**Background**

Parents buy small battery animals as presents, and shops want one that does something to watch. We need a floor toy in the shape of a crawling baby elephant. It wanders about by itself and keeps a light ball hovering over its raised trunk. We mould, decorate and assemble toys on our own lines, so the design should suit long runs and quick handwork.

**Goals**

- Keep a ball of up to 1 g in the air while the toy travels.
- Cross a smooth, hard floor at 0.1 m/s or more on fresh cells, and turn away from whatever it runs into.
- Play a tune and flash lights.
- Have ears that a child can pose and that stay put. At either end of their travel they bear 20 N at the tip.
- Run 1.5 hours on one set of ordinary household cells, at 4.5 V.

**Constraints**

- 200,000 a year, at the cheap end of the market: cost decides between workable answers.
- At most 185 mm long, 165 mm wide with the ears laid back and 140 mm high without the ball; at most 210 mm wide with the ears spread.
- At most 400 g with cells.
- For children from three years, indoors, to EN 71-1 and IEC 62115. Cells are reached only with a tool. A cell put in backward must do no harm, nor may a blocked wheel.
- Beads and grit that fall into the trunk should not jam anything.
- Parents change cells; nothing else needs service.

We have the usual shops of a toy factory: sewing, pad printing and spraying, plastics moulding, die casting, ultrasonic welding, circuit assembly and packing. Suppliers nearby make stampings, wire goods, turned parts, foam, rubber, small motors and electronic parts.

The designer's answer:

**What the ball and the floor ask**

A 1 g ball weighs 9.8 mN, and the air must carry it without tipping. The toy itself weighs about 310 g, or 3.0 N. Rolling takes some 3 % of that, 0.09 N. The hard cases are a held wheel, a child bending an ear and a wall in the way.

**Keeping the ball up**

1. *Wheels, with fixed legs.* Legs that step would rock the jet at every stride. The forelegs are therefore mouldings, and the toy rolls.

2. *A foam ball of 40 mm.* At 20 g/l it weighs 33.5 ml × 0.02 = 0.67 g. A hollow table-tennis ball of the same size weighs 2.7 g, or 26 mN, which is more than the jet below can lift.

3. *A jet of 13 mm.* At an estimated 11 m/s it carries 133 mm² × 11 m/s = 1.46 l/s and pushes with 1.2 kg/m³ × 1.46 l/s × 11 m/s = 19 mN. That is nearly twice the weight of a 1 g ball.

4. *The blower sits in the head.* In the body, the gearbox lid already reaches 47.7 mm above the floor, which leaves no room over it for a 40 mm impeller and its motor. In the head, the duct rises straight into the trunk. The impeller is 40 × 10 mm with nine blades, on a 260-size motor. Air enters through 20 belly slots with 343 mm² in all, so it moves at only about 4 m/s there, and rises through the open neck.

5. *Four vanes under the trunk ring.* They take swirl out of the jet. Their gaps are at most 1.9 mm, so a bead that falls through also passes the 2.5 mm at the scroll's cut-off. Beside the impeller, a scroll 12 mm deep would leave only 2 mm in all, and either gap could pinch a grain. A round pan in the scroll's cover therefore makes it 15 mm deep there, which leaves (15 − 10)/2 = 2.5 mm on each side. The hub's bevelled back clears the motor's screws by 2.1 mm, and the shaft fills 4.6 mm of the hub's 6.5 mm.

**Turning away without a sensor**

6. *One motor and a swivelling carrier.* Two drive motors with a bump switch and a controller would also turn the toy, but they add a motor, a gear train and wiring. Here an upright shaft drives an axle inside a carrier that can turn endlessly. Only the right wheel is fast on the axle. Its pull F twists the carrier by F × (10.75 × 11/14 + 12.35 mm) = 20.8 mm × F.
   - Rolling freely, that is 0.09 N × 20.8 mm = 1.9 mN m. Friction in the dry thrust washer and the tyres, estimated at 7 mN m, holds the heading.
   - At a wall, F grows to the tyre's grip, at most about 0.76 N with a quarter of the weight on it and a friction of 1, and the twist to 16 mN m. The carrier swings until the way is free, if the tyre's friction exceeds 7/(20.8 × 0.76) = 0.44.

7. *Gearing of 38.9 to 1.* A crown stage of 10:30 and two spur stages of 10:36 follow a 140-size motor. At 5,700 rpm the shaft turns at 147 rpm and the axle at 115 rpm. Tyres of 21.5 mm then give 0.13 m/s. The shaft's rated 17 mN m would pull 17 × 14/11 / 10.75 = 2.0 N, so grip is the limit and not the motor.

8. *Coarser teeth in the last mesh.* With the wheels held, the shaft gives up to 75 mN m, which is 17 N on the 11-tooth pinion of 4.4 mm pitch radius, or about 40 MPa; acetal yields at some 65 MPa. This mesh has module 0.8, the others 0.5. All gears are acetal on 2 mm steel.

9. *One free rear wheel.* The left one is pressed on the axle and the right one runs free, so neither skids in a curve.

**Cells, current and wiring**

10. *Three AA cells, lying across.* Motors, lamps and sound draw about 0.75 A, or 1.13 Ah in 1.5 hours. AAA cells do not give that at such a current. Laid lengthwise, the 56.7 mm bay would not fit in the 51 mm between the carrier's flange and the rear axle.

11. *A reversed cell makes no contact.* Each plus contact lies 0.65 mm behind two ribs that stand 6.2 mm apart. A cell's pip passes between them; its flat end does not.

12. *Fuses and a cut-out for blocked motors.* Each motor has its own resettable fuse: the drive's trips by 0.5 A against 0.6 A stalled, the blower's by 1 A against 1.6 A. At 1 V a cell the held drive takes only 0.6 × 3/4.5 = 0.4 A, and a resettable fuse trips only at about twice what it holds, and holds less when warm. An electronic cut-out therefore stops the drive after 1 s above 0.3 A, until the toy is switched off and on again. The delay lets the motor start, and running takes 0.2 A. A wall doesn't trip it: the tyre's grip asks at most 0.76 × 10.75 × 11/14 = 6.4 mN m of the shaft, well under its rated 17 mN m. The blower lacks a cut-out: held at 1 V a cell it takes 1.6 × 3/4.5 = 1.07 A, too near its fuse's 1 A, and needs one too.

13. *No lead enters the carrier.* The main board sits in the rump and carries the switch, the fuses, the cut-out and the melody chip; the last three aren't in the model yet. Every load has its own plug, and only the three lamp boards, which may change places, share a kind. Forks with 1 mm slots grip the 1.1 mm leads from the shells. Loops let the base hang 55 mm below the body while the last plugs go in.

**Ears that a child bends**

14. *Friction, with stops away from the hinge.* Rubber pads press each ear's pins on seats in the head; detents would allow only a few poses. A 20 N push at the tip, 57.7 mm out, makes 20 × 57.7/11.1 = 104 N at the rear stop. Two ribs take it on the head; the pins then hold 104 − 20 = 84 N. Forward, heels on the ear meet wings on the clamp, which spares the pins.

**Making**

- *Skins:* ABS, injection moulded, 1.6 mm thick with 0.6° of draft. Head and body part along the middle plane, so trunk and haunches need no slides; the body's upright holes for the base screws do. The forelegs are separate, because their inner sides face the chest.
- *Housings, carrier, impeller and drive wheels:* ABS, mostly 1.5 mm thick.
- *Gears:* moulded acetal, pressed on knurls or running on pins.
- *Tyres and rear wheels:* moulded TPE and PP.
- *Shafts:* cut from steel wire and knurled; the rear axle is headed.
- *Contacts:* stamped steel, nickel plated, with coil springs soldered to three of the four.
- *Duct seal and ear pads:* die cut from foam and rubber.
- *Ball and boards:* foam beads fused in a heated mould; etched FR4.
- *Bought:* motors, speaker, switch, lamps, connectors, washers and fasteners. One tapping screw, 2.3 × 8, serves in 36 places.

**Assembly and service**

1. Hang the carrier on the gearbox by the output shaft, fit axle and cover, then load the other gears and the motor and close the lid.
2. Fit contacts, speaker, board, rear axle and gearbox to the base.
3. Close the scroll round the impeller.
4. Clamp the ears, then close the head on blower, hat and tongue. Add seal, nozzle and trunk ring; the ring is cemented.
5. Fit legs, lenses and lamps to the body halves. Close these round the neck, under the collar.
6. Plug in the leads, screw on the base, load the cells and close the door with its captive screw.

**Check against the brief**

| Target | Verdict |
|---|---|
| Ball of 1 g | Not met on weak cells, by estimate: at 4.5 V 19 mN against 9.8 mN, less what the wide gaps beside the impeller cost, but at 1 V a cell only 19 × (3/4.5)² = 8.4 mN; impeller and scroll must give more air for the same current, and then be tested |
| 0.1 m/s | Met by calculation: 0.13 m/s |
| Turns away | To be tested; it rests on friction, and below 0.44 the washer must be slicker |
| Tune and lights | Lights met: seven lamps; the tune is to be tested with the melody chip and speaker |
| Ears stay put and bear 20 N | To be tested; first work out the stress in pins, clamp and the skin under the ribs |
| 1.5 h at 4.5 V | To be tested; 1.13 Ah at 0.75 A asks much of an AA cell; if it falls short, the blower must draw less |
| 185 × 165 × 140 mm | Met: about 167 × 149 × 125 mm |
| 210 mm, ears spread | Met: about 190 mm |
| 400 g | Met by estimate: 310 g |
| Cells behind a tool; reversed cell | Met: a screw holds the door; a flat end of 7 mm or more stops at ribs 6.2 mm apart |
| Blocked wheel | To be tested; the cut-out's 0.3 A lies between the running 0.2 A and the 0.4 A that a held wheel draws at 1 V a cell |
| Beads and grit | To be tested, for jamming and for the weaker jet; a bead that passes the vanes' 1.9 mm finds (15 − 10)/2 = 2.5 mm on each side of the impeller and 2.1 mm at its hub |
| EN 71-1, IEC 62115 | To be tested once the blower has a cut-out; a 40 mm ball counts as a small ball and needs a warning on the pack |
| Cheap at 200,000 a year | Not costed; to be priced before release |

Three weak spots remain. Nothing brings the carrier back to straight ahead, so the toy wanders. The axle's crown mesh has little overlap, a contact ratio of about 1.2 by estimate once all play is taken up; its wear must be tested, and the teeth widened if they fail. The cemented trunk ring means that a failed blower costs the whole head.

design.py (build123d, millimetres) builds the pieces and their assembly, and ends with product, the parts list, where each made piece names the folder of its shop programs. Its other words: bodies: what moves as one, the first standing still; joins: how the copies of a body hold; joints: a tree, each at 0 in the pose drawn; holds_by: the pair that keeps a setting, or hand, or load; stops: copies that meet at the end of a range; couples: gears, screws, belts and cables; rolls: how it runs on the floor; cables: drawn only; order: each copy with the way it comes from, and how far; show: about six seconds of the product at work; comes_out: pulls right out; along: threaded on before the wire is fixed; yearly: how many are made in a year; spec: the ratings, loads, sizes and flows of such a product; turn: leaves its place by turning; drives: what moves each axis; tools: tool points with their payload. Part 1 of 3:

FILE: design.py
"""Walking elephant: a bump-and-go floor toy that floats a foam ball on the jet from its trunk."""

import math
from functools import cache

from build123d import *


# The trunk points to -x, the left side is -y. Shells are drawn left-handed and mirrored.
LEFT, RIGHT = -1, 1
WALL = 1.6  # skin of the shells
INNER_WALL = 1.5  # housings inside
DRAFT = 0.6  # degrees
GAP = 0.3  # seam between mouldings
LEAD_IN = 0.4  # chamfer on what enters and on what it enters

# Skins. Each row steers one section of a loft: the two ends of its chord in the side view (x, z, x, z),
# how far it bulges sideways, how far its crown lies off the middle, and how much fuller than an ellipse it is.
BODY = [(-57.5, 3, 73, 3, 45, 1, 0.12), (-62.5, 10.5, 79, 13, 48.5, 1.5, 0.18), (-63, 21.5, 83, 34, 48, 1, 0.22),
        (-60, 28.5, 70, 53.5, 45, -2, 0.18), (-57.5, 32, 40, 54, 43.5, -1, 0.04), (-55.5, 36.5, 14, 56.5, 37.5, 0, 0)]
HAUNCH = [(23, 2.5, 66, 2.5, 43, -3, 0.3), (22.5, 9, 71.5, 9, 44.5, -2, 0.32), (28.5, 16, 73, 17, 40.5, 0, 0.28),
          (27, 26.5, 77.5, 29.5, 42.5, -0.5, 0.18), (28, 38, 74.5, 43, 38, 0, 0.14), (41, 45, 63.5, 49, 22, 0, 0)]
HEAD = [(-47, 37, 8, 53, 28, 0, 0), (-59.5, 43.5, 16.5, 61, 46, -2, 0.1), (-75, 57, 23.5, 69, 46.5, -8.5, 0.18),
        (-73.5, 73, 28.5, 80.5, 45, -1, 0.16), (-62, 88.5, 26.5, 93.5, 43.5, 6, 0.08), (-52.5, 104, 16, 104, 33.5, 2, 0.02),
        (-36.5, 114, -2.5, 114, 16.5, 0, 0)]
TRUNK = [(-75.5, 64.5, -52, 66, 10, 0, 0), (-86.5, 75.5, -44.5, 73, 20.5, 0, 0.02), (-86.5, 89.5, -39.5, 87, 23.5, 0, 0.02),
         (-72.5, 99.5, -38.5, 99.5, 17.5, 0, 0), (-62.5, 108.5, -34, 110, 15, 0, 0), (-62.5, 117, -33.5, 117, 15, 0, 0),
         (-62.5, 124, -33.5, 124, 15, 0, 0)]
LIP = [(-68.5, 49.5, -60, 50, 5, 0, 0), (-76.5, 54.5, -59, 54.5, 9, 1, 0), (-82, 59.5, -59, 60, 11.5, 1.5, 0), (-83, 62.5, -59, 66, 12, 1.5, 0)]
TUSK = [(-74, 80, -76.5, 75.5, 8, 0, 0.1), (-71, 79, -74.5, 71, 13, 0, 0.2), (-65.5, 77, -71, 67.5, 15, 0, 0.2), (-63, 73.5, -66, 68, 9, 0, 0.1)]
LEG = [(-73, 12, -75, -5, 8, 2, 0.08), (-65, 19, -66, -8.5, 17, 2.5, 0.12), (-54, 18.5, -53, -7, 20.5, 1.5, 0.1),
       (-48.5, 20, -39.5, -1, 20, -0.5, 0.08), (-45, 31.5, -25, 2.5, 19, -2, 0.08), (-30, 38.5, -13.5, 13, 16, -1.5, 0.08),
       (-16.5, 36.5, -9, 23.5, 8, 0, 0.04)]
HAUNCH_Y, TUSK_Y, LEG_Y = 16, 11, 40  # the planes from which these bulge
TRUNK_BLEND, HAUNCH_BLEND = 3.5, 2.5
INSTEP = 0.7  # the foot's inner half bulges this much of the outer
SINK = 0.6  # a skin starts this far behind its parting, which gives it draft there
BELLY_Z, SOLE_Z = 4.5, 2.5
CHEST_CUT = ((-46, BELLY_Z), (-61, 6.8))  # the chest's edge rises over the carrier
TRUNK_X, TRUNK_TOP = -48, 122.8
EYE_PLANE = Plane((-44, -32.5, 89.5), x_dir=(10, -9, -2.5), z_dir=(-7, -10, 8))
EYE, EYE_PROUD, EYE_BEVEL = (11.9, 10.5), 0.6, 0.6  # half length and half height; the bevel's run for each mm of rise
TOES = [(-69.4, -4.6), (-64.3, -11.7)]  # x, and y from the leg's parting
INNER_TOE, TOE_R, TOE_Z = (-68.6, 3.2), 5, 3.6

# Neck and collar, along the neck's axis from the collar's lower edge
NECK_LEAN = 16
NECK = Plane((-18.5, 0, 43.5), x_dir=(math.cos(math.radians(NECK_LEAN)), 0, math.sin(math.radians(NECK_LEAN))),
             z_dir=(-math.sin(math.radians(NECK_LEAN)), 0, math.cos(math.radians(NECK_LEAN))))
NECK_R, NECK_FLANGE, NECK_KEY = 33, 2, 4  # groove, its flanges and the key in it
COLLAR_R, COLLAR_BORE, COLLAR_H = 42, 39, 7.5
COLLAR_RIBS, COLLAR_KEY = (0, 70, 140, -70, -140), (35.3, 37.8, 4)  # degrees from the back; the key's radii and width
STUDS, STUD = (37, 77, 117, 157), (3, 2.3, 0.6)  # degrees from the front; half length, half height, proud
BOW, BOW_AT, BOW_TURN = (8, 10.5, 13), (41.7, 15.4), 19  # each lobe of the bow tie
LENS_D, LENS_H, LENS_BACK, LENS_UP, LENS_TAB = 21, 10, 43.3, 5, (27, 7, 1.3)
LENS_WALL = 1.3

# Trim
RING_D, RING_TOP, JET_D = 33, 125, 13
DISH_D, DISH_DEPTH = 26, 0.4  # in the ring's top
SCALLOPS, SCALLOP_R, SCALLOP_LOW, RING_WIDEST = 9, 7.8, 116, 119
HAT_AT, HAT_LEAN, HAT_D, HAT_CROWN_D, HAT_H = (14.3, 104.2), 32, 34, 23.4, 11
HAT_SEAT = -2.1  # a flat on the head, under the brim
TONGUE_AT, TONGUE_R, TONGUE_H = (-74.8, 62), 5.8, 4.6
HAT_STEM_D, HAT_GROOVE_D, HAT_GROOVE_W = 10.6, 8.6, 2  # the two head shells close in this groove
TAB_T, PEG_D, PEG_IN, TONGUE_PEG = 2, 2.8, 3, (9.5, -1)  # tongue and blower hang on pegs that reach from shell to shell
CLOUD_LOBES = [(4.3, 23.2, 8.8, 4.8), (16.5, 24.4, 7.8, 4.4)]  # x, z, radius, bulge
CLOUD_FOOT = (8.7, 17.7, 37.5, 10.4, 3.6)  # x, z, length, height, bulge
CLOUD_Y, CLOUD_SEAT = 47.7, 38.7  # the lens's shoulder; its seat in the shell
CLOUD_SCREWS = [(-13.6, 17.7), (31, 17.7)]
CLOUD_LAMPS = [(3.5, 21), (16.5, 24)]
CLOUD_GRID, CLOUD_RIB_X = 2.4, 16.5  # pitch of the lens's inner texture; the upright rib in it

# Ears, from the middle of the hinge: out along the ear, up along the hinge
EAR_AT, EAR_LEAN, EAR_TILT, EAR_SWEEP, EAR_RANGE = (-3.4, -37.6, 79.2), 24, 6, 52, (-57, 9)
EAR_ROOT, EAR_RIM_R, EAR_BALL_R, EAR_BACK = 12, 3.7, 4, 2.6
EAR_RIM = [(0, EAR_ROOT), (10, 16.8), (20.5, 21), (31, 22.7), (41, 21.4), (49, 16.6), (53.5, 9), (54, 0), (50, -8.4),
           (43, -14.4), (34, -18.4), (25, -20.1), (15.5, -19.3), (8, -16.4), (0, -EAR_ROOT)]
EAR_MARKS = [((10, 5.8), (21, 11.3), (33, 11.6)), ((12, -0.8), (23, 0.7), (35, -1.1)), ((13.4, -8.4), (18.7, -11.2), (24, -11.4))]
EAR_START = 7.2  # web and centre begin here, on a bevel that clears the head
EAR_STIFF = 14  # up to here the rim is cored less and the web has its full depth
EAR_PEGS, EAR_PEG_D = [(18, 5), (42, 6), (30, -9)], 2.4
EAR_PIN_D, EAR_PIN_TIP, EAR_SLIDE = 5, 4.4, 5.3  # the pins go in behind their seats and slide forward
EAR_HOLES = {1: (16.45, 18.2, 4.1), -1: (17.8, 19.4, 3.2)}  # upper and lower: reach from the middle at the front and the rear, front radius
NOTCH_Y, HOLE_Y, HOLE_REAR = EAR_PIN_TIP - 0.7, EAR_ROOT - EAR_BALL_R - GAP, 9.2  # where notches and holes begin, and their rear edge
# The stops lie 11 from the force that answers them, so that 20 N at the tip makes 100 N. Forward, the rim bears on the holes' edges and two heels
# on the clamp's wings, which spares the pins; backward, two ribs land on the head.
HEEL, EAR_STOP = (7.5, 5, 4), (11.1, 6.4)  # a heel's length, width and thickness; the ribs' place and depth
CLAMP_SEAT, SADDLE_AT, CLAMP_SCREWS = 7.3, 6.1, (0, 11.2)  # from the hinge's middle: inward, along it, and rearward
CLAMP_T, CLAMP_FRONT, WING = 2.2, 4.2, (3, 15, 5)  # a wing's thickness, reach and height
PAD, PAD_T, PAD_SQUEEZE = 3, 1, 0.25  # rubber pads that brake the pins

# Tapping screws and their posts
SCREW_D, PILOT_D, CLEAR_D, POST_D, WELL_D = 2.3, 1.9, 2.5, 4.8, 4.8
POST_FLOOR, POST_SOCKET = 1.6, 2  # of a well, and the depth to which it fits over its post
STOUT_D = 5.4  # the posts that carry ears, legs, tongue and blower
SUNK = 2.2  # the heads of the screws in the belly lie in wells
# The left posts are short tubes, cored down to the skin, and the right shell's wells reach across to them: x, z, and how far past the parting they meet.
HEAD_POSTS = [(-76, 86, 3), (-4, 104.5, 10), (-58.5, 52.5, 16)]
BODY_POSTS = [(-53.6, 26.3, 9), (38, 46.5, 20), (54, 46, 16), (72, 16, 9)]
LEG_SCREWS = [(-24, 27, 42.5), (-34, 16, 40.6)]  # x, z, y of the seat
FOOT_PINS = [(-66.5, 8.5), (-58.5, 11.5)]
BASE_SCREWS = [(-21, 35.6), (54, 50.4)]  # x, y on each side

# The left shells' rims have a lip that laps inside the right ones'. Each stretch: x, z of a point within, and from where to where in degrees
HEAD_SEAMS = [(-20, 80, 64, 107), (0, 78, -30, 30), (-58, 86, 100, 220), (-68, 62, 197, 262)]
BODY_SEAMS = [(45, 25, -32, 121), (-40, 16, 158, 203)]
LAP, LAP_H, LAP_PLAY = 0.8, 1.2, 0.1  # how far the lip's face lies from the wall's inside, its height and its play

# Drive
MODULE, AXLE_MODULE, BACKLASH = 0.5, 0.8, 0.1  # the last mesh, in the carrier, has the coarser teeth: 17 N and 40 MPa with the wheels held
MOTOR_TEETH, CROWN_TEETH, PINION_TEETH, WHEEL_TEETH, SHAFT_TEETH, AXLE_TEETH = 10, 30, 10, 36, 11, 14
FIRST_CROWN, AXLE_CROWN = (7.3, 8.5), (5.6, 7.2)  # inner and outer radius of the face teeth
SHIFT = 0.25  # added to the pinions, taken off their wheels
SHAFT_D, RUN_D, GEAR_RUN_D = 2, 2.2, 2.15  # running bores, all greased: of the axles, and of gears and carrier
PRESS_D, ABS_PRESS_D = 1.95, 1.97  # pressed bores sit on a straight knurl, 2.14 over its crests; the shafts are drawn smooth
SWIVEL_X = -34.5
GEAR_STEP = MODULE * (PINION_TEETH + WHEEL_TEETH) / 2
SECOND_X, FIRST_X = SWIVEL_X + GEAR_STEP, SWIVEL_X + 2 * GEAR_STEP
GEAR_W, OUTPUT_Z, SECOND_Z, FIRST_Z = 2.5, 25, 25, 27.9
# The output gear's hub stands higher than the second gear's teeth, so that the lid's bearing post ends above them.
OUTPUT_HUB, SECOND_HUB, FIRST_HUB, GEAR_PLAY = 6, 6.5, (-2.4, 6.3), 0.2  # the hubs' ends, from those heights; the gears lie on posts, with this play under the lid
BOX_Z, BOX_TOP, BOX_HALF = 23, 35.4, 12.4  # the motor lies in the parting of case and lid
MOTOR_X, MOTOR_D, MOTOR_L, MOTOR_BOSS = 3, 21, 25, 6
SADDLES, SADDLE_T, SADDLE_GRIP = (10, 22), 1.2, 0.06  # ribs in case and lid, that much under the can's diameter
BOX_END = MOTOR_X + MOTOR_L + 0.2 + INNER_WALL
BOX_SCREWS, BOX_MOUNTS, BOX_FOOT_X = [(-27, 15), (16, -15), (16, 15)], [(-16, -19), (-16, 19)], 24
MOUNT_W, MOUNT_T = 9, 2.6
PIN_Z, PIN_L = 23.8, 12
UPRIGHT_Z, UPRIGHT_L, PINION_W = 15.2, 20, 3.1
SLEEVE_D, SLEEVE_Z, CARRIER_HUB_Z = 5.9, 20.6, 18.9  # the carrier runs on the shaft, just over the pinion; the sleeve takes knocks
WHEEL_D, HUB_D, WHEEL_W, WHEEL_Y = 21, 17, 6, 8.9
TYRE_STRETCH = 0.03  # fitted, a tyre is 21.5 across and runs 1 under the thrust washer
AXLE_Z, AXLE_L = WHEEL_D / 2, 36
RIB_Y, RIB_T, AXLE_PLAY = 7.1, 1.4, 0.1  # crown gear and driven wheel are pressed on with this play on each side of one bearing wall
CARRIER_D, CARRIER_TOP, CARRIER_SCREW_X, CARRIER_RIBS, COVER_FLOOR = 40, 22, 13, 24, 1.2
CARRIER_LOW = 1.5
THRUST_D, THRUST_BORE, THRUST_T = 24, 17, 0.5  # DIN 988; it runs dry, and its friction keeps the carrier on its heading
OPENING_R, FLANGE_R, KERB_Z = 21.1, 22.3, AXLE_Z - 0.3  # off the floor, the carrier hangs by its flange on the base's kerb
REAR_X, REAR_D, REAR_W, REAR_Y = 39.5, 15, 4, 51.3
REAR_HUB, REAR_PLAY, AXLE_HEAD = 1.5, 0.2, (3.6, 0.8)  # the right wheel runs free under the axle's head, so that neither skids in a curve

# Base and battery box, for IEC LR6 (AA) cells of 14.5 x 50.5 at most
BASE_TOP = BELLY_Z + WALL
CELLS_X, CELL_PITCH, CELL_Z, CELL_L = 11.8, 14.6, 13.5, 50.3
BAY_W, BAY_L, BAY_ROOF = 44.2, 56.7, 21
PLUS_ENDS = (LEFT, RIGHT, LEFT)  # of the three cells, from the front
DOOR_T, DOOR_SCREW_Y, DOOR_TAB_W, DOOR_LUG_W, DOOR_CUP_D = 1.5, 34, 8, 12, 8.2
DOOR_SEAT = BELLY_Z + SUNK + DOOR_T  # where the screw draws the door against the base
NUT_AF, NUT_H, NUT_Z = 5, 2, DOOR_SEAT + 1.8  # ISO 4032 M2.5, in a slot; the screw draws it onto the slot's floor
NUT_GRIP, NUT_RIB = 4.66, 0.6  # between the slot's two crush ribs, and their width; the nut is 4.82 to 5 across its flats
STRIP_T, CONTACT_W, CONTACT_Y, CONTACT_SLOT = 0.4, 11, 28.2, 1
CONTACT_LOW, CONTACT_HIGH = -4.6, BAY_ROOF - CELL_Z  # from the cells' axes
DIMPLE_D, DIMPLE_H = 2.5, 1  # a plus contact, or the seat of a spring
PLUS_Y = CONTACT_Y - STRIP_T - DIMPLE_H
# A plus contact lies behind two ribs: a cell's pip (5.5 across at most, 1 high at least) reaches it, its flat end (7 across at least) does not.
PLUS_RECESS, PLUS_GAP, SPRING_GAP = 0.65, 6.2, 7
SPRING_D, SPRING_WIRE, SPRING_COILS, SPRING_FREE = 5.6, 0.5, 3.5, 7.6  # 3 N on a cell of 49.2, 4.8 N on one of 50.5
SPRING_L = CONTACT_Y - STRIP_T + PLUS_Y - CELL_L
SIGN, SIGN_LINE, SIGN_DEPTH = (10, 34), 1, 0.3  # each cell's outline, with plus and minus, in the bay's roof
LUG_W, LUG_R, LUG_L = 2, 0.5, 2  # two lugs of each contact pass the bay's roof and are folded onto it
TAG_W, TAG_TOP, TAG_HOLE = 2.6, 13, 1
SPEAKER_X, SPEAKER_D, SPEAKER_Z = 56, 28, BASE_TOP + 1
SWITCH_AT, SWITCH_TRAVEL = (51.5, 29), 4
BOARD_AT, BOARD, BOARD_Z, BOARD_T = (52.5, 10), (22, 66), 14.6, 1.6
BOARD_SCREWS = [(58, 20), (45, 38.7), (60, -19)]
# Sockets: pins, pitch, length, width, height, offset of the body, hole. Only the three lamp boards share one kind, and these may change places.
KINDS = {"Battery": (2, 2.5, 7.4, 5.75, 7, 0.5, 1), "Power": (2, 2, 5.9, 4.5, 6, 0.55, 0.75), "Drive": (2, 1.25, 4.25, 3.2, 4.2, 0.45, 0.5),  # JST XH, JST PH, Molex PicoBlade
         "Small": (2, 1.5, 4.5, 3.5, 4.5, 0.45, 0.73), "Speaker": (3, 1.5, 6, 3.5, 4.5, 0.45, 0.73)}  # JST ZH
PLUG_PROUD, SOCKET_X = 1.4, -7.3
SOCKETS = {"battery": (4, 28.5, "Battery"), "speaker": (4.2, -20, "Speaker"), "right cloud": (SOCKET_X, 12, "Small"), "blower": (SOCKET_X, 2, "Power"),  # from the board's middle
           "drive": (SOCKET_X, -8, "Drive"), "collar": (SOCKET_X, -16, "Small"), "left cloud": (SOCKET_X, -24, "Small")}
LEAD_D, FORK_SLOT = 1.1, 1  # forks on the battery box pinch the leads
LEAD_FORKS = {"collar": (22, -17), "left cloud": (28, -23), "blower": (24, 17), "right cloud": (30, 23)}
CLOUD_PADS, COLLAR_PADS, LEAD_HOLE = [(1.5, -0.8), (-1.5, -0.8)], [(1.3, -6.8), (-1.3, -6.8)], 0.8
LAMP_BOARD_T = 1
COLLAR_LAMPS = [(0, 4.4), (-3.8, -2.2), (3.8, -2.2)]

# Blower
FAN_AT, FAN_D, FAN_W, FAN_BLADES, FAN_EYE = (-24, 79), 40, 10, 9, 25
SCROLL_HALF, SCROLL_START, DUCT_W, DUCT_TOP = 6, (134, 22.5), 12.4, 113
SCROLL_PAN, FAN_GAP = (22.3, 3), 2.5  # radius and depth of a pan in the cover, which leaves this gap on each side of the impeller for grit to pass
SCROLL_LAP, SCROLL_LAP_H = 0.6, 0.8  # the lip at its seam
SCROLL_SCREWS, SCROLL_EYES = [(-35.8, 104.4), (3.8, 64.2), (-51, 59)], [(-60, 76), (-14, 106.5)]
BLOWER_D, BLOWER_L, BLOWER_BOSS, BLOWER_HOLES = 23.8, 26.9, 6.15, 11.5
SEAL_D, SEAL_T, SEAL_FITTED = 24, 3, 2
NOZZLE_Z, NOZZLE_H = DUCT_TOP + SEAL_FITTED, 5.4
VANES, VANE_T, VANE_PITCH = 4, 1, 2.9  # what passes their gaps of 1.9 also passes the 2.5 at the scroll's cut-off
BALL_D, BALL_Z = 40, 155.5  # a true sphere, as only that hovers steadily

UP = (Align.CENTER, Align.CENTER, Align.MIN)
DOWN = (Align.CENTER, Align.CENTER, Align.MAX)


# ---------------------------------------------------------------- shapes that many pieces use

def sin(degrees):
    return math.sin(math.radians(degrees))


def cos(degrees):
    return math.cos(math.radians(degrees))


def tan(degrees):
    return math.tan(math.radians(degrees))


def side_plane(y=0.0):
    """A sketch plane in the side view (x, z); it looks and extrudes toward -y."""
    return Plane.XZ.offset(-y)


def pin(at, way, d, length, draft=DRAFT, lead=0.0):
    """A round post or core pin, d across where it starts, that grows by its draft along the way.
    A lead widens a hole's mouth there or, if negative, points a post's tip."""
    plane, r, end = Plane(at, z_dir=way), d / 2, d / 2 + length * tan(draft)
    if lead:
        return turned([(0, 0), (r + lead, 0), (r, abs(lead)), (end, length), (0, length)], plane)
    return Solid.make_cone(r, end, length, plane) if draft else Solid.make_cylinder(r, length, plane)


def pilot(at, way, depth):
    """The cored hole in which a tapping screw cuts its thread."""
    return pin(at, way, PILOT_D, depth, -DRAFT, 0.25)


def turned(outline, plane=Plane.XY):
    """An outline of (radius, height) revolved about the plane's normal, with its seam on the +y side."""
    face = Face(Wire.make_polygon([(0, r, h) for r, h in outline]))
    return plane * Solid.revolve(face, 360, Axis.Z)


def slab(x0, x1, y0, y1, z0, z1):
    return Solid.make_box(x1 - x0, y1 - y0, z1 - z0, Plane((x0, y0, z0)))


def left_of(y=0.0):
    return slab(-200, 200, y - 200, y, -50, 250)


def above(z, y=0.0, way=LEFT):
    """All above a height, on a plane that rises by the draft from the parting at y toward that side."""
    return Pos(0, y, z) * Rot(way * DRAFT, 0, 0) * slab(-200, 200, -150, 150, 0, 200)


def below(z):
    """All under a height, on a plane that falls from the parting by the draft."""
    return Pos(0, 0, z) * Rot(DRAFT, 0, 0) * slab(-200, 200, -150, 150, -200, 0)


def handed(part, side, about=Plane.XZ):
    return part if side == LEFT else part.mirror(about)


def skin(rows, inset=0.0, ends="or", y=0.0, bulge=1.0):
    """Half of a smooth body, lofted through the rows' sections from the plane at y toward -y.
    ends: "o" open or "r" round, for the first and the last row. inset: how far inside the skin it lies."""
    over = lambda r: (r[2], r[3], r[0], r[1], -r[4], -r[5], r[6])
    onward = lambda a, b: tuple(2 * p - q for p, q in zip(a, b))
    first = [over(rows[1]), over(rows[0])] if ends[0] == "r" else [onward(rows[0], rows[1])]
    last = [over(rows[-1]), over(rows[-2])] if ends[1] == "r" else [onward(rows[-1], rows[-2])]
    steer = [*first, *rows, *last]
    start, stop = (1.515 if ends[0] == "r" else 1), len(steer) - (2.515 if ends[1] == "r" else 2)

    def point(u, angle):
        k = min(max(int(u), 1), len(steer) - 3)
        t = u - k
        weights = ((1 - t) ** 3, 3 * t**3 - 6 * t * t + 4, 1 + 3 * (t + t * t - t**3), t**3)
        xa, za, xb, zb, wide, crown, full = (sum(w * r[i] for w, r in zip(weights, steer[k - 1:])) / 6 for i in range(7))
        c, s = cos(angle), sin(angle)
        along = (1 - c * (1 + full * s * s)) / 2 + crown / math.hypot(xb - xa, zb - za) * s * s
        return Vector(xa + (xb - xa) * along, y + SINK - bulge * wide * s * (1 + full * c * c), za + (zb - za) * along)

    def heading(u, angle):
        return (point(u + 0.002, angle) - point(u - 0.002, angle)).normalized()

    def normal(u, angle):
        return heading(u, angle).cross(point(u, angle + 0.2) - point(u, angle - 0.2)).normalized()

    inward = inset * math.copysign(1, normal((start + stop) / 2, 90).Y)
    count, angles, sections = round(4 * (stop - start)), range(0, 181, 10), []
    for k in range(count + 1):
        u = start + (stop - start) * k / count
        points = [point(u, a) + normal(u, a) * inward for a in angles]
        for p in (points[0], points[-1]):
            p.Y = y + SINK
        if k in (0, count):  # the end sections are flat; a room runs a little past an open end
            across = (points[-1] - points[0]).cross(Vector(0, 1, 0)).normalized()
            if ends[k > 0] == "o":
                across = (point(u, 180) - point(u, 0)).cross(Vector(0, 1, 0)).normalized()
                level = point(u, 0) + heading(u, 90) * (max(inset, 0) / 4 * (1 if k else -1))
                points = [p - heading(u, a) * ((p - level).dot(across) / heading(u, a).dot(across)) for p, a in zip(points, angles)]
            else:
                points = [p - across * (p - points[0]).dot(across) for p in points]
        curve = Edge.make_spline(points, parameters=list(range(len(points))))
        sections.append(Wire([curve, Edge.make_line(points[-1], points[0])]))
    return Solid.make_loft(sections)


def blend(a, b, radius):
    """Two skins as one, with the crease between them rounded."""
    both = a.fuse(b)
    return both.fillet(radius, [new_edges(a, b, combined=both).sort_by(SortBy.LENGTH)[-1]])


def hit(form, start, way):
    """Where a ray from inside leaves a form, and the form's normal there."""
    hits = [h for h in form.find_intersection_points(Axis(start, way)) if (h[0] - Vector(start)).dot(Vector(way)) > 0]
    return min(hits, key=lambda h: (h[0] - Vector(start)).length) if hits else None


def seam_laps(form, stretches, side, grow=0.0):
    """Along the rim of a left-handed shell: the left one's lips, or the right one's rebates for them."""
    inner, outer, play = WALL - 0.1, WALL - LAP, LAP_PLAY + grow
    outline, more = (([(outer, 0), (inner, 0), (inner, LAP_H), (outer + 0.3, LAP_H), (outer, LAP_H - 0.4)], 0) if side == LEFT else
                     ([(outer - play, 0.3), (inner + 0.7, 0.3), (inner + 0.7, -LAP_H - play), (outer - play, -LAP_H - play)], 1 + grow))
    laps = []
    for x, z, first, last in stretches:
        angles = [first - more + (last - first + 2 * more) * k / 32 for k in range(33)]
        path = Edge.make_spline([hit(form, (x, 0, z), (cos(a), 0, sin(a)))[0] for a in angles])
        inward = (path % 0).cross(Vector(0, 1, 0))
        laps.append(Solid.sweep(Face(Wire.make_polygon([path @ 0 + inward * u + Vector(0, y, 0) for u, y in outline])), path))
    return laps


def screw_posts(places, side):
    """The posts that join two shells, left-handed: (what is added, what is cored out).
    The left shell has tubes for the screws; the right one has wells, whose ends fit over the tubes."""
    out, into = (0, -1, 0), (0, 1, 0)
    if side == LEFT:
        return [pin((x, -end, z), out, POST_D, 30, lead=-LEAD_IN) - pilot((x, -end, z), out, 30) for x, z, end in places], []
    return ([pin((x, end + POST_SOCKET, z), out, POST_D + 2.4, 75) for x, z, end in places],
            [hole for x, z, end in places for hole in (pin((x, end - POST_FLOOR, z), out, WELL_D, 75), pin((x, end, z), out, CLEAR_D, 2, 0),
                                                       pin((x, end + POST_SOCKET, z), out, POST_D + 0.2, POST_SOCKET, 0, 0.3))])


def within(solids, form, parting=0.0):
    """The solids as far as they lie inside a left-hand form or stand past its parting."""
    room = form.fuse(slab(-200, 200, parting, parting + 30, -50, 250))
    return [piece for solid in solids for piece in (solid & room).solids()]


# ---------------------------------------------------------------- head

HAT_PLANE = Plane((HAT_AT[0], 0, HAT_AT[1]), x_dir=(cos(HAT_LEAN), 0, -sin(HAT_LEAN)), z_dir=(sin(HAT_LEAN), 0, cos(HAT_LEAN)))
HEAD_PEGS = [(TONGUE_AT[0] + TONGUE_PEG[0], TONGUE_AT[1] + TONGUE_PEG[1], -TAB_T / 2, TAB_T / 2),
             *[(x, z, 0, INNER_WALL) for x, z in SCROLL_EYES]]  # x, z, and from where to where in y the tab lies
HINGE = Vector(sin(EAR_LEAN) * cos(EAR_TILT), sin(EAR_TILT), cos(EAR_LEAN) * cos(EAR_TILT))
REARWARD = Vector(cos(EAR_LEAN), 0, -sin(EAR_LEAN))
OUTWARD = REARWARD.cross(HINGE)
EAR_OUT = OUTWARD * cos(EAR_SWEEP) + REARWARD * sin(EAR_SWEEP)
EAR_PLANE = Plane(EAR_AT, x_dir=EAR_OUT, z_dir=EAR_OUT.cross(HINGE))
SOCKET_PLANE = Plane(EAR_AT, x_dir=REARWARD, z_dir=(0, -1, 0))


def over_deck(depth=0.0):
    """All above the body's deck, on which the collar lies, or above a plane that much lower."""
    return NECK * (above(-0.05 - depth, way=RIGHT) & slab(-60, 60, -60, 60, -10, 30))


@cache
def head_form(inset=0.0):
    """Head, trunk and lower lip as one left half."""
    seat = turned([(0, HAT_SEAT - inset - 0.05), (20, HAT_SEAT - inset - 0.65), (20, 5), (0, 5)], HAT_PLANE)
    landing = turned([(38 - inset, -3), (60, -3), (60, COLLAR_H + 1.2 + inset), (38 - inset, COLLAR_H + 0.1 + inset)], NECK)  # on the collar
    return blend(skin(HEAD, inset), skin(TRUNK, inset, "ro"), TRUNK_BLEND + inset).cut(seat, landing).fuse(skin(LIP, inset, "ro"))


def tusk_form(inset=0.0):
    return skin(TUSK, inset, "rr", -TUSK_Y)


def mouth():
    """The scoop under the trunk in which the tongue lies."""
    return Solid.make_sphere(TONGUE_R + GAP, Plane((TONGUE_AT[0], 0, TONGUE_AT[1] + TONGUE_H - TONGUE_R + 0.2), x_dir=(0, 1, 0), z_dir=(1, 0, 0))) & above(TONGUE_AT[1] - 1)


def neck_bore(grow=0.0):
    r = NECK_R - WALL + grow
    return turned([(0, -6), (r, -6), (r, 2), (r + NECK_FLANGE, 3), (r + NECK_FLANGE, 13), (0, 13)], NECK)


def hat_hole(grow=0.0):
    r = HAT_GROOVE_D / 2 + 0.15 + grow
    return turned([(0, -5), (r, -5), (r, HAT_SEAT + 0.5), (0, HAT_SEAT + 0.5)], HAT_PLANE)


def ear_openings():
    """The two holes for the rim's ends, long enough for the swing, with the notches by which the pins go in."""
    ahead, notch = -EAR_BALL_R - 0.2, EAR_PIN_D / 2
    with BuildSketch(SOCKET_PLANE.offset(-8)) as openings:
        for way, (front, rear, radius) in EAR_HOLES.items():
            near, tip = way * HOLE_Y, way * NOTCH_Y
            with BuildLine():
                FilletPolyline((ahead, near), (notch, near), (notch, tip), (HOLE_REAR, tip), (HOLE_REAR, way * rear), (ahead, way * front),
                               radius=[3.9, 0.4, 0.2, 0.2, 2.2, radius], close=True)
            make_face()
    return [Solid.extrude(face, (0, -20, 0)) for face in openings.sketch.faces()]


def ear_seats():
    """Two flat seats for the ear's pins, and the posts of their clamp."""
    with BuildSketch(SOCKET_PLANE) as pads:
        with Locations((0.2, SADDLE_AT), (0.2, -SADDLE_AT)):
            Rectangle(4.4, 3)
    clear = Plane(Vector(EAR_AT) + OUTWARD * EAR_PIN_D / 2, z_dir=OUTWARD) * slab(-20, 20, -20, 20, 0, 20)
    posts = [pin((x, 0, -CLAMP_SEAT), (0, 0, 1), STOUT_D, 15) - pilot((x, 0, -CLAMP_SEAT), (0, 0, 1), 15) for x in CLAMP_SCREWS]
    return [*(Solid.extrude(face, (0, -10, 0)) & clear for face in pads.sketch.faces()), *(SOCKET_PLANE * post for post in posts)]


@cache
def head_blank():
    """What both head shells share, left-handed."""
    r, flange, low = NECK_R - 0.15, NECK_R + NECK_FLANGE, -2 * WALL - 0.4
    with BuildPart() as eye:
        for height in (-2, 4):
            with BuildSketch(EYE_PLANE.offset(height)):
                Ellipse(*(half - height * EYE_BEVEL for half in EYE))
        loft()
    with BuildPart() as shell:
        add(head_form())
        add(tusk_form())
        add(eye.part & skin(HEAD, -EYE_PROUD))  # the eye's pad; its colours are printed
        # neck: a groove between two flanges that the body's deck closes on
        add(turned([(0, low - 0.2), (r - 3, low - 0.2), (flange, low), (flange, 10), (0, 10)], NECK))
        add(turned([(r, -3), (flange + 1, -3), (flange + 1, 0.3), (r, 0.1)], NECK) & over_deck(WALL + 0.15), mode=Mode.SUBTRACT)
        add(NECK * slab(r - 1, flange - 0.2, -NECK_KEY / 2, 1, -WALL - 1, 1))
        add(left_of(), mode=Mode.INTERSECT)
        add(below(TRUNK_TOP), mode=Mode.INTERSECT)
        for room in (head_form(WALL), tusk_form(WALL), neck_bore(), mouth()):
            add(room, mode=Mode.SUBTRACT)
        add(within(ear_seats(), head_form(WALL / 2)))
        add(ear_openings(), mode=Mode.SUBTRACT)
        add(hat_hole(), mode=Mode.SUBTRACT)
    return shell.part


def finned_post(x, y, z):
    """Four fins round a slim core."""
    with BuildPart() as post:
        for turn in (45, -45):
            for along, span, thickness in ((0, STOUT_D, 1), (40, STOUT_D + 4.4, 1.8)):
                with BuildSketch(side_plane(y - along)):
                    with Locations((x, z)):
                        Rectangle(span, thickness, rotation=turn)
            loft()
        add(pin((x, y, z), (0, -1, 0), PEG_D, 40))
    return post.part


def head_shell(side):
    posts, holes = screw_posts(HEAD_POSTS, side)
    for x, z, y0, y1 in HEAD_PEGS:  # posts that hold tongue and blower between them; the right one's peg enters the left one
        end = y0 if side == LEFT else -y1
        if side == RIGHT:
            length = y1 - y0 + PEG_IN
            posts += [finned_post(x, end, z), pin((x, end + length, z), (0, -1, 0), PEG_D, length, 0, -0.6)]
        else:
            posts.append(pin((x, end, z), (0, -1, 0), STOUT_D, 40) - pin((x, end, z), (0, -1, 0), PEG_D + 0.25, 40, -DRAFT, LEAD_IN))
    if side == RIGHT:  # a ring that carries the blower motor's rear bearing
        start = (FAN_AT[0], -SCROLL_HALF - INNER_WALL - BLOWER_L - GAP, FAN_AT[1])
        posts.append(pin(start, (0, -1, 0), 11, 15) - pin(start, (0, -1, 0), 8.7, 15, -DRAFT))
    with BuildPart() as shell:
        add(head_blank())
        add(within(posts, head_form(WALL / 2)))
        add(seam_laps(head_form(), HEAD_SEAMS, side), mode=Mode.ADD if side == LEFT else Mode.SUBTRACT)
        for hole in holes:
            add(hole, mode=Mode.SUBTRACT)
    return handed(shell.part, side)


def make_left_head_shell():
    return head_shell(LEFT)


def make_right_head_shell():
    return head_shell(RIGHT)


# ---------------------------------------------------------------- body and legs

@cache
def torso_form(inset=0.0):
    return skin(BODY, inset, "oo")


@cache
def body_form(inset=0.0):
    """Torso and haunch as one left half, cut off under the collar."""
    torso, haunch = torso_form(inset), skin(HAUNCH, inset, "or", -HAUNCH_Y)
    return (torso.fuse(haunch) if inset else blend(torso, haunch, HAUNCH_BLEND)).cut(over_deck(inset))


def cloud_outline(grow=0.0):
    with BuildSketch() as outline:
        for x, z, r, _ in CLOUD_LOBES:
            with Locations((x, z)):
                Circle(r + grow)
        x, z, length, height, _ = CLOUD_FOOT
        with Locations((x, z)):
            SlotOverall(length + 2 * grow, height + 2 * grow)
    return outline.face()


def lens_plane(out=0.0):
    """Across the collar's front, looking forward."""
    return Plane(NECK.from_local_coords((-out, 0, LENS_UP)), x_dir=(0, -1, 0), z_dir=-NECK.x_dir)


def lens_notch():
    """In the chest, for the collar lens and its leads."""
    return lens_plane(COLLAR_R - 5) * Solid.make_cylinder(LENS_D / 2 + GAP, 15)


def base_pilots():
    return [pilot((x, -y, BASE_TOP + SUNK - 1), (0, 0, 1), 8.5) for x, y in BASE_SCREWS]


def base_lugs():
    """The blocks in which the base's screws hold."""
    lugs = []
    for x, y in BASE_SCREWS:
        with BuildSketch(Plane.XY.offset(BASE_TOP + SUNK)) as plan:
            with BuildLine():
                half = 2.2
                Polyline((x - half, -y), (x - half - 0.2, -y - 15), (x + half + 0.2, -y - 15), (x + half, -y))
                ThreePointArc((x + half, -y), (x, half - y), (x - half, -y))
            make_face()
        lugs.append(Solid.extrude(plan.sketch.face(), (0, 0, 9)) - above(BASE_TOP + SUNK + 6.5, -y))
    return lugs


@cache
def body_blank():
    """What both body shells share, left-handed."""
    (x0, z0), (x1, z1) = CHEST_CUT
    chest_cut = Pos(x0, 0, z0 - 0.3) * Rot(-DRAFT, 0, 0) * Rot(0, math.degrees(math.atan2(z1 - z0, x0 - x1)), 0) * slab(-30, 10, -60, 5, -10, 0)
    out, into = (0, -1, 0), (0, 1, 0)
    with BuildPart() as shell:
        add(body_form())
        add(left_of(), mode=Mode.INTERSECT)
        add(above(BELLY_Z - 0.4), mode=Mode.INTERSECT)
        add(chest_cut, mode=Mode.SUBTRACT)
        add(body_form(WALL), mode=Mode.SUBTRACT)
        add(turned([(0, -4), (NECK_R, -4), (NECK_R, 4), (0, 4)], NECK), mode=Mode.SUBTRACT)
        add(NECK * slab(NECK_R - 1, COLLAR_KEY[1] + 0.2, -NECK_KEY / 2 - 0.2, 1, -3, 3), mode=Mode.SUBTRACT)  # for the keys of head and collar
        add(lens_notch(), mode=Mode.SUBTRACT)
        # seats for the leg, posts for the cloud lens and lugs for the base
        seats = [pin((x, WALL + 0.2 - y, z), out, STOUT_D + 3, 8) for x, z, y in LEG_SCREWS]
        seats += [pin((x, -CLOUD_SEAT, z), out, POST_D, 20) for x, z in CLOUD_SCREWS]
        add(within(seats + base_lugs(), body_form(WALL / 2)))
        for x, z, y in LEG_SCREWS:
            add([pin((x, -y, z), out, STOUT_D + 0.2, 6), pin((x, -y - 1, z), into, CLEAR_D, 5, 0), pin((x, WALL + 0.2 - y, z), into, WELL_D, 3)], mode=Mode.SUBTRACT)
        add([pilot((x, -CLOUD_SEAT, z), out, 6.3) for x, z in CLOUD_SCREWS], mode=Mode.SUBTRACT)
        add(base_pilots(), mode=Mode.SUBTRACT)
        add(Solid.extrude(side_plane(-CLOUD_SEAT - 2) * cloud_outline(0.15), (0, -12, 0)), mode=Mode.SUBTRACT)
    return shell.part


def body_shell(side):
    posts, holes = screw_posts(BODY_POSTS, side)
    with BuildPart() as shell:
        add(body_blank())
        add(within(posts, body_form(WALL / 2)))
        add(seam_laps(body_form(), BODY_SEAMS, side), mode=Mode.ADD if side == LEFT else Mode.SUBTRACT)
        for hole in holes:
            add(hole, mode=Mode.SUBTRACT)
    return handed(shell.part, side)


def make_left_body_shell():
    return body_shell(LEFT)


def make_right_body_shell():
    return body_shell(RIGHT)


@cache
def leg_form(inset=0.0, inner=False):
    """The outer half of the left front leg, or its inner half, on a flat sole."""
    form = skin(LEG, inset, "rr", -LEG_Y, INSTEP if inner else 1) & above(SOLE_Z + inset, -LEG_Y)
    return form.mirror(side_plane(-LEG_Y)) if inner else form


def toenail(x, y):
    return Solid.make_sphere(TOE_R, Plane((x, y - LEG_Y, TOE_Z), x_dir=(1, 0, 0))) & above(SOLE_Z + 0.3, -LEG_Y)


@cache
def chest_room():
    """What the legs leave free: the torso, and the way by which the base comes up into it."""
    rim = (torso_form() & Face.make_rect(300, 100, Plane((0, -50, BELLY_Z - 0.4)))).face()
    return [torso_form(-GAP), Solid.extrude(rim, (0, 0, -5))]


def leg_ribs():
    """One across the leg through each screw post."""
    (x0, z0, _), (x1, z1, _) = LEG_SCREWS
    with BuildPart() as ribs:
        with BuildSketch(side_plane(-LEG_Y)):
            with Locations((x0, z0), (x1, z1)):
                Rectangle(1, 60, rotation=math.degrees(math.atan2(z1 - z0, x1 - x0)))
        extrude(amount=22, taper=-DRAFT)
    return ribs.solids()


@cache
def leg():
    out = (0, -1, 0)
    with BuildPart() as shell:
        add(leg_form())
        add([toenail(*at) for at in TOES])
        add(left_of(-LEG_Y), mode=Mode.INTERSECT)
        add(leg_form(WALL), mode=Mode.SUBTRACT)
        add(within(leg_ribs(), leg_form(WALL / 2), -LEG_Y))
        for room in chest_room():
            add(room, mode=Mode.SUBTRACT)
        # two screw posts that key it to the body, and two sockets for the instep
        posts = [pin((x, -y, z), out, STOUT_D, 20, lead=-LEAD_IN) for x, z, y in LEG_SCREWS] + [pin((x, -LEG_Y, z), out, 4.2, 25) for x, z in FOOT_PINS]
        add(within(posts, leg_form(WALL / 2), -LEG_Y))
        add([pilot((x, -y, z), out, depth) for (x, z, y), depth in zip(LEG_SCREWS, (9.5, 14.5))], mode=Mode.SUBTRACT)
        add([pin((x, -LEG_Y, z), out, 2.15, 7, 0, 0.3) for x, z in FOOT_PINS], mode=Mode.SUBTRACT)
    return shell.part


@cache
def instep():
    """Closes the inner side of the foot, up to the chest."""
    into = (0, 1, 0)
    with BuildPart() as shell:
        add(leg_form(inner=True))
        add(toenail(*INNER_TOE))
        add(left_of(-LEG_Y), mode=Mode.SUBTRACT)
        for room in (leg_form(WALL, True), *chest_room()):
            add(room, mode=Mode.SUBTRACT)
        add(slab(-40, 0, -60, 0, 0, 50), mode=Mode.SUBTRACT)  # ends on a land where the shoulder meets the chest
        add([pin((x, -LEG_Y, z), into, 3.6, 20) & leg_form(WALL / 2, True) for x, z in FOOT_PINS])
        add([pin((x, -LEG_Y - 3.5, z), into, 2, 4.5, 0, -LEAD_IN) for x, z in FOOT_PINS])
    return shell.part


def make_left_leg():
    return leg()


def make_right_leg():
    return handed(leg(), RIGHT)


def make_left_instep():
    return instep()


def make_right_instep():
    return handed(instep(), RIGHT)


# ---------------------------------------------------------------- trim

def make_trunk_ring():
    r, bore, seat = RING_D / 2, JET_D / 2, 14.65
    under, mouth_z = TRUNK_TOP + 0.1, NOZZLE_Z + NOZZLE_H
    with BuildPart() as ring:
        with BuildSketch(Plane.YZ) as profile:
            with BuildLine():
                dish, floor = DISH_D / 2, RING_TOP - DISH_DEPTH
                Polyline((bore + 0.1, floor), (dish - 1, floor), (dish, RING_TOP), (r - 0.15, RING_TOP), (r, RING_WIDEST), (r - 0.1, SCALLOP_LOW - 1), (seat + 0.15, SCALLOP_LOW - 1),
                         (seat - 0.1, under), (bore + 1.7, under), (bore + 1.5, mouth_z), (bore, mouth_z), close=True)
            make_face()
            for corner, radius in (((r, RING_TOP), 2.4), ((dish, RING_TOP), 2), ((dish - 1, floor), 2), ((bore, floor), 1.3)):
                fillet(profile.vertices().sort_by_distance(corner)[0], radius)
        revolve(axis=Axis.Z)
        lobes = [Solid.make_cylinder(SCALLOP_R, 7, Plane((-12 * cos(a), 12 * sin(a), SCALLOP_LOW + SCALLOP_R), z_dir=(-cos(a), sin(a), 0)))
                 for a in range(0, 360, 360 // SCALLOPS)]
        add(Solid.make_cylinder(r + 2, RING_WIDEST - SCALLOP_LOW + 2, Plane.XY.offset(SCALLOP_LOW - 2)).cut(*lobes), mode=Mode.SUBTRACT)
        add(slab(bore - 1, bore + 3, -1.15, 1.15, mouth_z - 1, mouth_z + 1.2), mode=Mode.SUBTRACT)  # for the nozzle's key
    return ring.part


def make_hat():
    r, crown = HAT_D / 2, HAT_CROWN_D / 2
    stem, groove, flange, top = HAT_STEM_D / 2, HAT_GROOVE_D / 2, HAT_SEAT - HAT_GROOVE_W, HAT_H - WALL
    with BuildPart() as hat:
        with BuildSketch(Plane.YZ):
            with BuildLine():
                RadiusArc((0, HAT_H), (crown, 1.3), crown + 0.2)
                Line((crown, 1.3), (r - 1.3, 0.7))
                ThreePointArc((r - 1.3, 0.7), (r, -0.8), (r - 1.4, HAT_SEAT))
                Polyline((r - 1.4, HAT_SEAT), (crown + 0.6, HAT_SEAT), (crown - WALL + 0.2, -0.5))
                RadiusArc((crown - WALL + 0.2, -0.5), (0, top), WALL - crown - 0.2)
                Line((0, top), (0, HAT_H))
            make_face()
            # a hollow stem with a flange under the head's wall
            Polygon((groove - 1.1, flange - WALL), (stem, flange - WALL), (stem, flange - LEAD_IN), (stem - LEAD_IN, flange), (groove, flange), (groove, HAT_SEAT), (stem, HAT_SEAT),
                    (stem + 0.12, top - 0.8), (0, top + 0.8), (0, top - 0.6), (groove - 1.26, top - 0.6), align=None)
        revolve(axis=Axis.Z)
    return hat.part


def make_tongue():
    x, z = TONGUE_PEG
    with BuildPart() as tongue:
        with BuildSketch(Plane.XY.offset(z + 2.9)):  # the tab
            with Locations(((x + 2.9 + 3) / 2, 0)):
                Rectangle(x + 2.9 - 3, TAB_T)
        extrude(amount=-5.8, taper=DRAFT)
        add(pin((x, -3, z), (0, 1, 0), PEG_D + 0.2, 6, 0), mode=Mode.SUBTRACT)
        with BuildSketch(Plane.YZ):
            with Locations((0, TONGUE_H - TONGUE_R)):
                Circle(TONGUE_R)
                Circle(TONGUE_R - 1.4, mode=Mode.SUBTRACT)
            with Locations((0, TONGUE_H - TONGUE_R + 0.3)):
                Rectangle(10, 10, align=(Align.MIN, Align.MIN), mode=Mode.INTERSECT)
        revolve(axis=Axis.Z)
    return tongue.part


def bow_lobe(way):
    return Pos(-BOW_AT[0], way * BOW_AT[1], LENS_UP) * Rot(0, 0, -way * BOW_TURN)


def lens_slot():
    """Open from below: takes the tabs of lens and lamp board."""
    with BuildPart() as slot:
        with BuildSketch(Plane.XY.offset(LENS_UP + LENS_TAB[1] / 2 + 0.1)):
            with Locations((-LENS_BACK + (LAMP_BOARD_T - LENS_TAB[2]) / 2, 0)):
                Rectangle(LENS_TAB[2] + LAMP_BOARD_T + 0.25, LENS_TAB[0] + 0.3)
        extrude(amount=-13, taper=-DRAFT)
    return slot.part


def lobe_cores():
    """The lobes are hollow from below."""
    return [bow_lobe(way) * pin((-0.4, way * 1.6, 3.5), (0, 0, -1), 3.4, 12) for way in (1, -1)]


def make_collar():
    mid = COLLAR_H / 2
    with BuildPart() as lobe:
        with BuildSketch(Plane.XY.offset(mid - LENS_UP)) as waist:
            Rectangle(BOW[0], BOW[1])
        extrude(waist.sketch, BOW[2] / 2 + LENS_UP - mid, taper=3)
        extrude(waist.sketch, -BOW[2] / 2 + LENS_UP - mid, taper=3)
        fillet([e for e in lobe.edges() if abs(e.center().Z - mid + LENS_UP) > 0.1], 2.7)
    with BuildPart() as stud:
        with BuildSketch(Plane.YZ.offset(COLLAR_R - 1)):
            Ellipse(STUD[0] + 0.3, STUD[1] + 0.3)
        with BuildSketch(Plane.YZ.offset(COLLAR_R + STUD[2])):
            Ellipse(STUD[0] - 0.4, STUD[1] - 0.4)
        loft()
    with BuildPart() as collar:
        with BuildSketch(Plane.YZ) as band:
            with BuildLine():
                ThreePointArc((COLLAR_R - 0.35, 0), (COLLAR_R, mid), (COLLAR_R - 0.35, COLLAR_H))
                Polyline((COLLAR_R - 0.35, COLLAR_H), (COLLAR_BORE + 0.1, COLLAR_H), (COLLAR_BORE, mid), (COLLAR_BORE + 0.1, 0), (COLLAR_R - 0.35, 0))
            make_face()
            fillet(band.vertices().sort_by(Axis.X)[-2:], 0.8)
        revolve(axis=Axis.Z, revolution_arc=360)
        add([bow_lobe(way) * lobe.part for way in (1, -1)])
        add([Pos(0, 0, mid) * Rot(0, 0, 180 + way * a) * stud.part for a in STUDS for way in (1, -1)])
        with BuildSketch():  # ribs that centre it on the neck
            for angle in COLLAR_RIBS:
                with PolarLocations(COLLAR_KEY[0], 1, angle):
                    Rectangle(COLLAR_BORE + 1 - COLLAR_KEY[0], COLLAR_KEY[2] if angle == 0 else 1.5, align=(Align.MIN, Align.CENTER))
        extrude(amount=1.8)
        add(slab(*COLLAR_KEY[:2], -COLLAR_KEY[2] / 2, COLLAR_KEY[2] / 2, -1.5, 0))
        # the lobes' backs follow chest and chin
        with BuildSketch(Plane.XZ):
            Polygon((-30, 0), (-41.6, 0), (-44.6, -3), (-30, -3), align=None)
        extrude(amount=25, both=True, mode=Mode.SUBTRACT)
        add(turned([(0, COLLAR_H - 0.3), (COLLAR_BORE + 0.4, COLLAR_H - 0.3), (COLLAR_BORE + 3.2, 13), (0, 13)]) & slab(-60, -30, -25, 25, 0, 14), mode=Mode.SUBTRACT)
        add(slab(-60, 0.9 - LENS_BACK + LAMP_BOARD_T, -LENS_D / 2 - 0.2, LENS_D / 2 + 0.2, -5, 15), mode=Mode.SUBTRACT)  # room for the lens
        add(lens_slot(), mode=Mode.SUBTRACT)
        add(lobe_cores(), mode=Mode.SUBTRACT)
    return collar.part


def make_collar_lens():
    r = LENS_D / 2
    with BuildPart() as lens:
        with BuildSketch():  # tabs
            Rectangle(*LENS_TAB[:2])
            Circle(r - 0.5, mode=Mode.SUBTRACT)
        extrude(amount=LENS_TAB[2])
        with BuildSketch(Plane.YZ):
            with Locations((0, LENS_H - r)):
                Circle(r)
                Circle(r - LENS_WALL, mode=Mode.SUBTRACT)
            Rectangle(LENS_D, LENS_D, align=(Align.MIN, Align.MIN), mode=Mode.INTERSECT)
        revolve(axis=Axis.Z)
    return lens.part


def cloud_form(inset=0.0):
    """The cloud from its seat outward along +z: a rounded bar and two domes, each on a drafted skirt."""
    shoulder = CLOUD_Y - CLOUD_SEAT
    domes = []
    for x, y, r, bulge in CLOUD_LOBES:
        with BuildPart() as dome:
            with BuildSketch(Plane.YZ) as profile:
                with BuildLine():
                    skirt = Line((r - inset, -inset), (r - inset - 0.12, shoulder + 1 - inset * 0.45))
                    cap = TangentArc((0, shoulder + bulge + 0.4 - inset), skirt @ 1, tangent=(1, 0))
                    Polyline(cap @ 0, (0, -inset), skirt @ 0)
                make_face()
                fillet(profile.vertices().sort_by_distance(skirt @ 1)[0], 4.2 - inset)
            revolve(axis=Axis.Z)
        domes.append(Pos(x, y, 0) * dome.part)
    x, y, length, height, bulge = CLOUD_FOOT
    with BuildPart() as form:
        with BuildSketch(Plane.XY.offset(-inset)):
            with Locations((x, y)):
                SlotOverall(length - 2 * inset, height - 2 * inset)
        extrude(amount=shoulder + bulge, taper=DRAFT)
        fillet(form.edges().group_by(Axis.Z)[-1], height / 2 - 0.8 - inset)
        add(domes)
    return form.part

@cache
def cloud_lens():
    (x0, y), (x1, _) = CLOUD_SCREWS
    room = cloud_form(LENS_WALL)
    with BuildPart() as lens:
        add(cloud_form())
        with BuildSketch():  # screw tabs
            with Locations(((x0 + x1) / 2, y)):
                SlotCenterToCenter(x1 - x0, 6)
            add(cloud_outline(1))
            with Locations(*CLOUD_SCREWS):
                Circle(CLEAR_D / 2, mode=Mode.SUBTRACT)
        extrude(amount=-LENS_WALL)
        add(room, mode=Mode.SUBTRACT)
        # a grid of beads and an upright rib inside scatter the light
        grid = [(CLOUD_RIB_X + i * CLOUD_GRID, y + j * CLOUD_GRID) for i in range(-9, 4) if i for j in range(-1, 5)]
        spots = [hit(room, (*at, 0), (0, 0, 1)) for at in grid]
        add([pin(point - (0, 0, 0.45), (0, 0, 1), 1, 0.9, 10) for point, normal in filter(None, spots) if normal.Z > 0.82])
        add(slab(CLOUD_RIB_X - 0.5, CLOUD_RIB_X + 0.5, 0, 40, CLOUD_Y - CLOUD_SEAT + 0.4, 20) & cloud_form(LENS_WALL / 2))
    return lens.part


def make_left_cloud_lens():
    return cloud_lens()


def make_right_cloud_lens():
    return handed(cloud_lens(), RIGHT, Plane.XY)


def ear_line():
    return Edge.make_spline([(x, y, 0) for x, y in EAR_RIM])


def ear_plate(inset, thickness):
    """A plate that fills the rim, up to an inset from its centre line."""
    line = ear_line()
    points = [line @ (k / 24) + (line % (k / 24)).cross(Vector(0, 0, 1)) * inset for k in range(25)]
    face = Face(Wire([Edge.make_spline(points), Edge.make_line(points[-1], points[0])]))
    return Solid.extrude(face, (0, 0, thickness)) & Pos(EAR_START, 0, 0) * Rot(0, -40, 0) * slab(0, 80, -40, 40, -60, 60)


def ear_sweep(radius, depth=0.0):
    """A round bar along the rim, or with a depth the groove that cores it from behind."""
    line = ear_line()
    with BuildSketch(Plane(line @ 0, x_dir=Vector(0, 0, 1).cross(line % 0), z_dir=line % 0)) as section:
        if depth:
            with BuildLine():
                ThreePointArc((-radius, 0.2), (0, radius + 0.2), (radius, 0.2))
                Polyline((radius, 0.2), (radius + 0.1, -depth), (-radius - 0.1, -depth), (-radius, 0.2))
            make_face()
        else:
            Circle(radius)
            section.sketch_local = section.sketch_local.rotate(Axis.Z, -90)
    return Solid.sweep(section.sketch.face(), line)


@cache
def ear_frame():
    with BuildPart() as frame:
        add(ear_sweep(EAR_RIM_R))
        root = Pos(EAR_STIFF, 0, 0) * Rot(0, 5, 0) * slab(-30, 0, -40, 40, -10, 10)
        add(ear_plate(2.6, -INNER_WALL))
        add(ear_plate(2.2, -3) & root)
        for way in (1, -1):  # ball ends that sit in the head, their heels, and the two pins
            add(Solid.make_sphere(EAR_BALL_R, Plane((0, way * EAR_ROOT, 0), x_dir=(-1, 0, 0))))
            add(slab(-HEEL[0], -1.5, way * EAR_ROOT - HEEL[1] / 2, way * EAR_ROOT + HEEL[1] / 2, -EAR_BACK, HEEL[2] - EAR_BACK))
            add(pin((0, way * EAR_PIN_TIP, 0), (0, way, 0), EAR_PIN_D, EAR_ROOT - EAR_PIN_TIP - 2, 0, -0.3))
        split(bisect_by=Plane.XY.offset(-EAR_BACK))
        add(ear_sweep(1, 5), mode=Mode.SUBTRACT)
        add(ear_sweep(1.7, 5) - root, mode=Mode.SUBTRACT)
        add([pin((x, y, 0), (0, 0, -1), EAR_PEG_D + 0.15, 3, 0, 0.3) for x, y in EAR_PEGS], mode=Mode.SUBTRACT)
        x, depth = EAR_STOP
        for y in (2, 6):  # the ribs that stop it on the head
            with BuildSketch(Plane.XZ.offset(-y)):
                Polygon((x - 1.7, -2.5), (x, -depth), (x + 1, -depth), (EAR_STIFF - 0.5, -2.5), align=None)
            extrude(amount=2, dir=(0, -1, 0))
    return frame.part


@cache
def ear_centre():
    with BuildPart() as centre:
        add(ear_plate(EAR_RIM_R + 0.1, INNER_WALL))
        with BuildSketch(Plane.XY.offset(INNER_WALL)):
            for mark in EAR_MARKS:
                SlotArc(Edge.make_three_point_arc(*mark), 1.5)
        extrude(amount=-0.55, taper=35, mode=Mode.SUBTRACT)
        add([pin((x, y, -2), (0, 0, 1), EAR_PEG_D, 2, 0, -LEAD_IN) for x, y in EAR_PEGS])
    return centre.part


def make_left_ear_frame():
    return ear_frame()


def make_right_ear_frame():
    return handed(ear_frame(), RIGHT, Plane.XY)


def make_left_ear_centre():
    return ear_centre()


def make_right_ear_centre():
    return handed(ear_centre(), RIGHT, Plane.XY)


PAD_FLOOR = Rot(-EAR_TILT, 0, 0) * Pos(0, 0, PAD_SQUEEZE - PAD_T - EAR_PIN_D / 2)


def pin_channel():
    return PAD_FLOOR * slab(-EAR_PIN_D / 2 - 0.1, EAR_PIN_D / 2 + 0.1, -10, 10, 0, 5)


@cache
def ear_clamp():
    """Screwed to the head from inside. Two saddles locate the ear's pins, and their pads press the pins on their seats;
    two fingers fill the notches by which the pins came in, and two wings stop the heels."""
    back, forward = CLAMP_SEAT + CLAMP_T, -EAR_RANGE[0] - EAR_SWEEP
    wing_x, finger_x = EAR_BACK * cos(forward) + HEEL[0] * sin(forward), EAR_PIN_D / 2 + 0.1
    floor = Plane.XY.offset(-back)
    with BuildPart() as clamp:
        with BuildSketch(floor):
            with Locations((-CLAMP_FRONT, 0)):
                Rectangle(CLAMP_FRONT + HOLE_REAR, 2 * HOLE_Y + 0.2, align=(Align.MIN, Align.CENTER))
            edge = [(wing_x, WING[1]), (wing_x + WING[0], WING[1]), (CLAMP_SCREWS[1] + 3, 2.5)]  # gussets behind the wings
            Polygon(*[(x, -y) for x, y in edge], *edge[::-1], align=None)
            with Locations(*[(x, 0) for x in CLAMP_SCREWS]):
                Circle(CLEAR_D / 2, mode=Mode.SUBTRACT)
        extrude(amount=CLAMP_T)
        with BuildSketch(floor):
            with Locations((wing_x, 0)):
                Rectangle(WING[0], 2 * WING[1], align=(Align.MIN, Align.CENTER))
        extrude(amount=WING[2], taper=DRAFT)
        with BuildSketch(floor):
            with Locations((-CLAMP_FRONT, 0)), GridLocations(0, HOLE_Y + NOTCH_Y, 1, 2):
                Rectangle(CLAMP_FRONT + HOLE_REAR, HOLE_Y - NOTCH_Y, align=(Align.MIN, Align.CENTER))
        extrude(amount=back + 6, taper=DRAFT)
        add(Rot(-EAR_TILT, 0, 0) * slab(-10, finger_x, -10, 10, 0.3, 10), mode=Mode.SUBTRACT)
        add(pin_channel(), mode=Mode.SUBTRACT)
        add(SOCKET_PLANE.to_local_coords(head_form()), mode=Mode.INTERSECT)  # the fingers end flush with the skin
    return clamp.part


def make_left_ear_clamp():
    return ear_clamp()


def make_right_ear_clamp():
    return handed(ear_clamp(), RIGHT, Plane.YZ)


def make_friction_pad():  # self-adhesive
    with BuildPart() as pad:
        Box(PAD, PAD, PAD_T, align=UP)
    return pad.part


def make_ball():
    with BuildPart() as ball:
        Sphere(BALL_D / 2)
    return ball.part


# ---------------------------------------------------------------- gears and shafts

def involute(angle):
    return math.tan(angle) - angle


def half_tooth(teeth, shift, r, module):
    """Half the angle (radians) that a 20 degree involute tooth fills at that radius."""
    pressure, pitch = math.radians(20), module * teeth / 2
    thickness = module * (math.pi / 2 + 2 * shift * math.tan(pressure)) - BACKLASH / 2
    return thickness / (2 * pitch) + involute(pressure) - involute(math.acos(min(pitch * math.cos(pressure) / r, 1)))
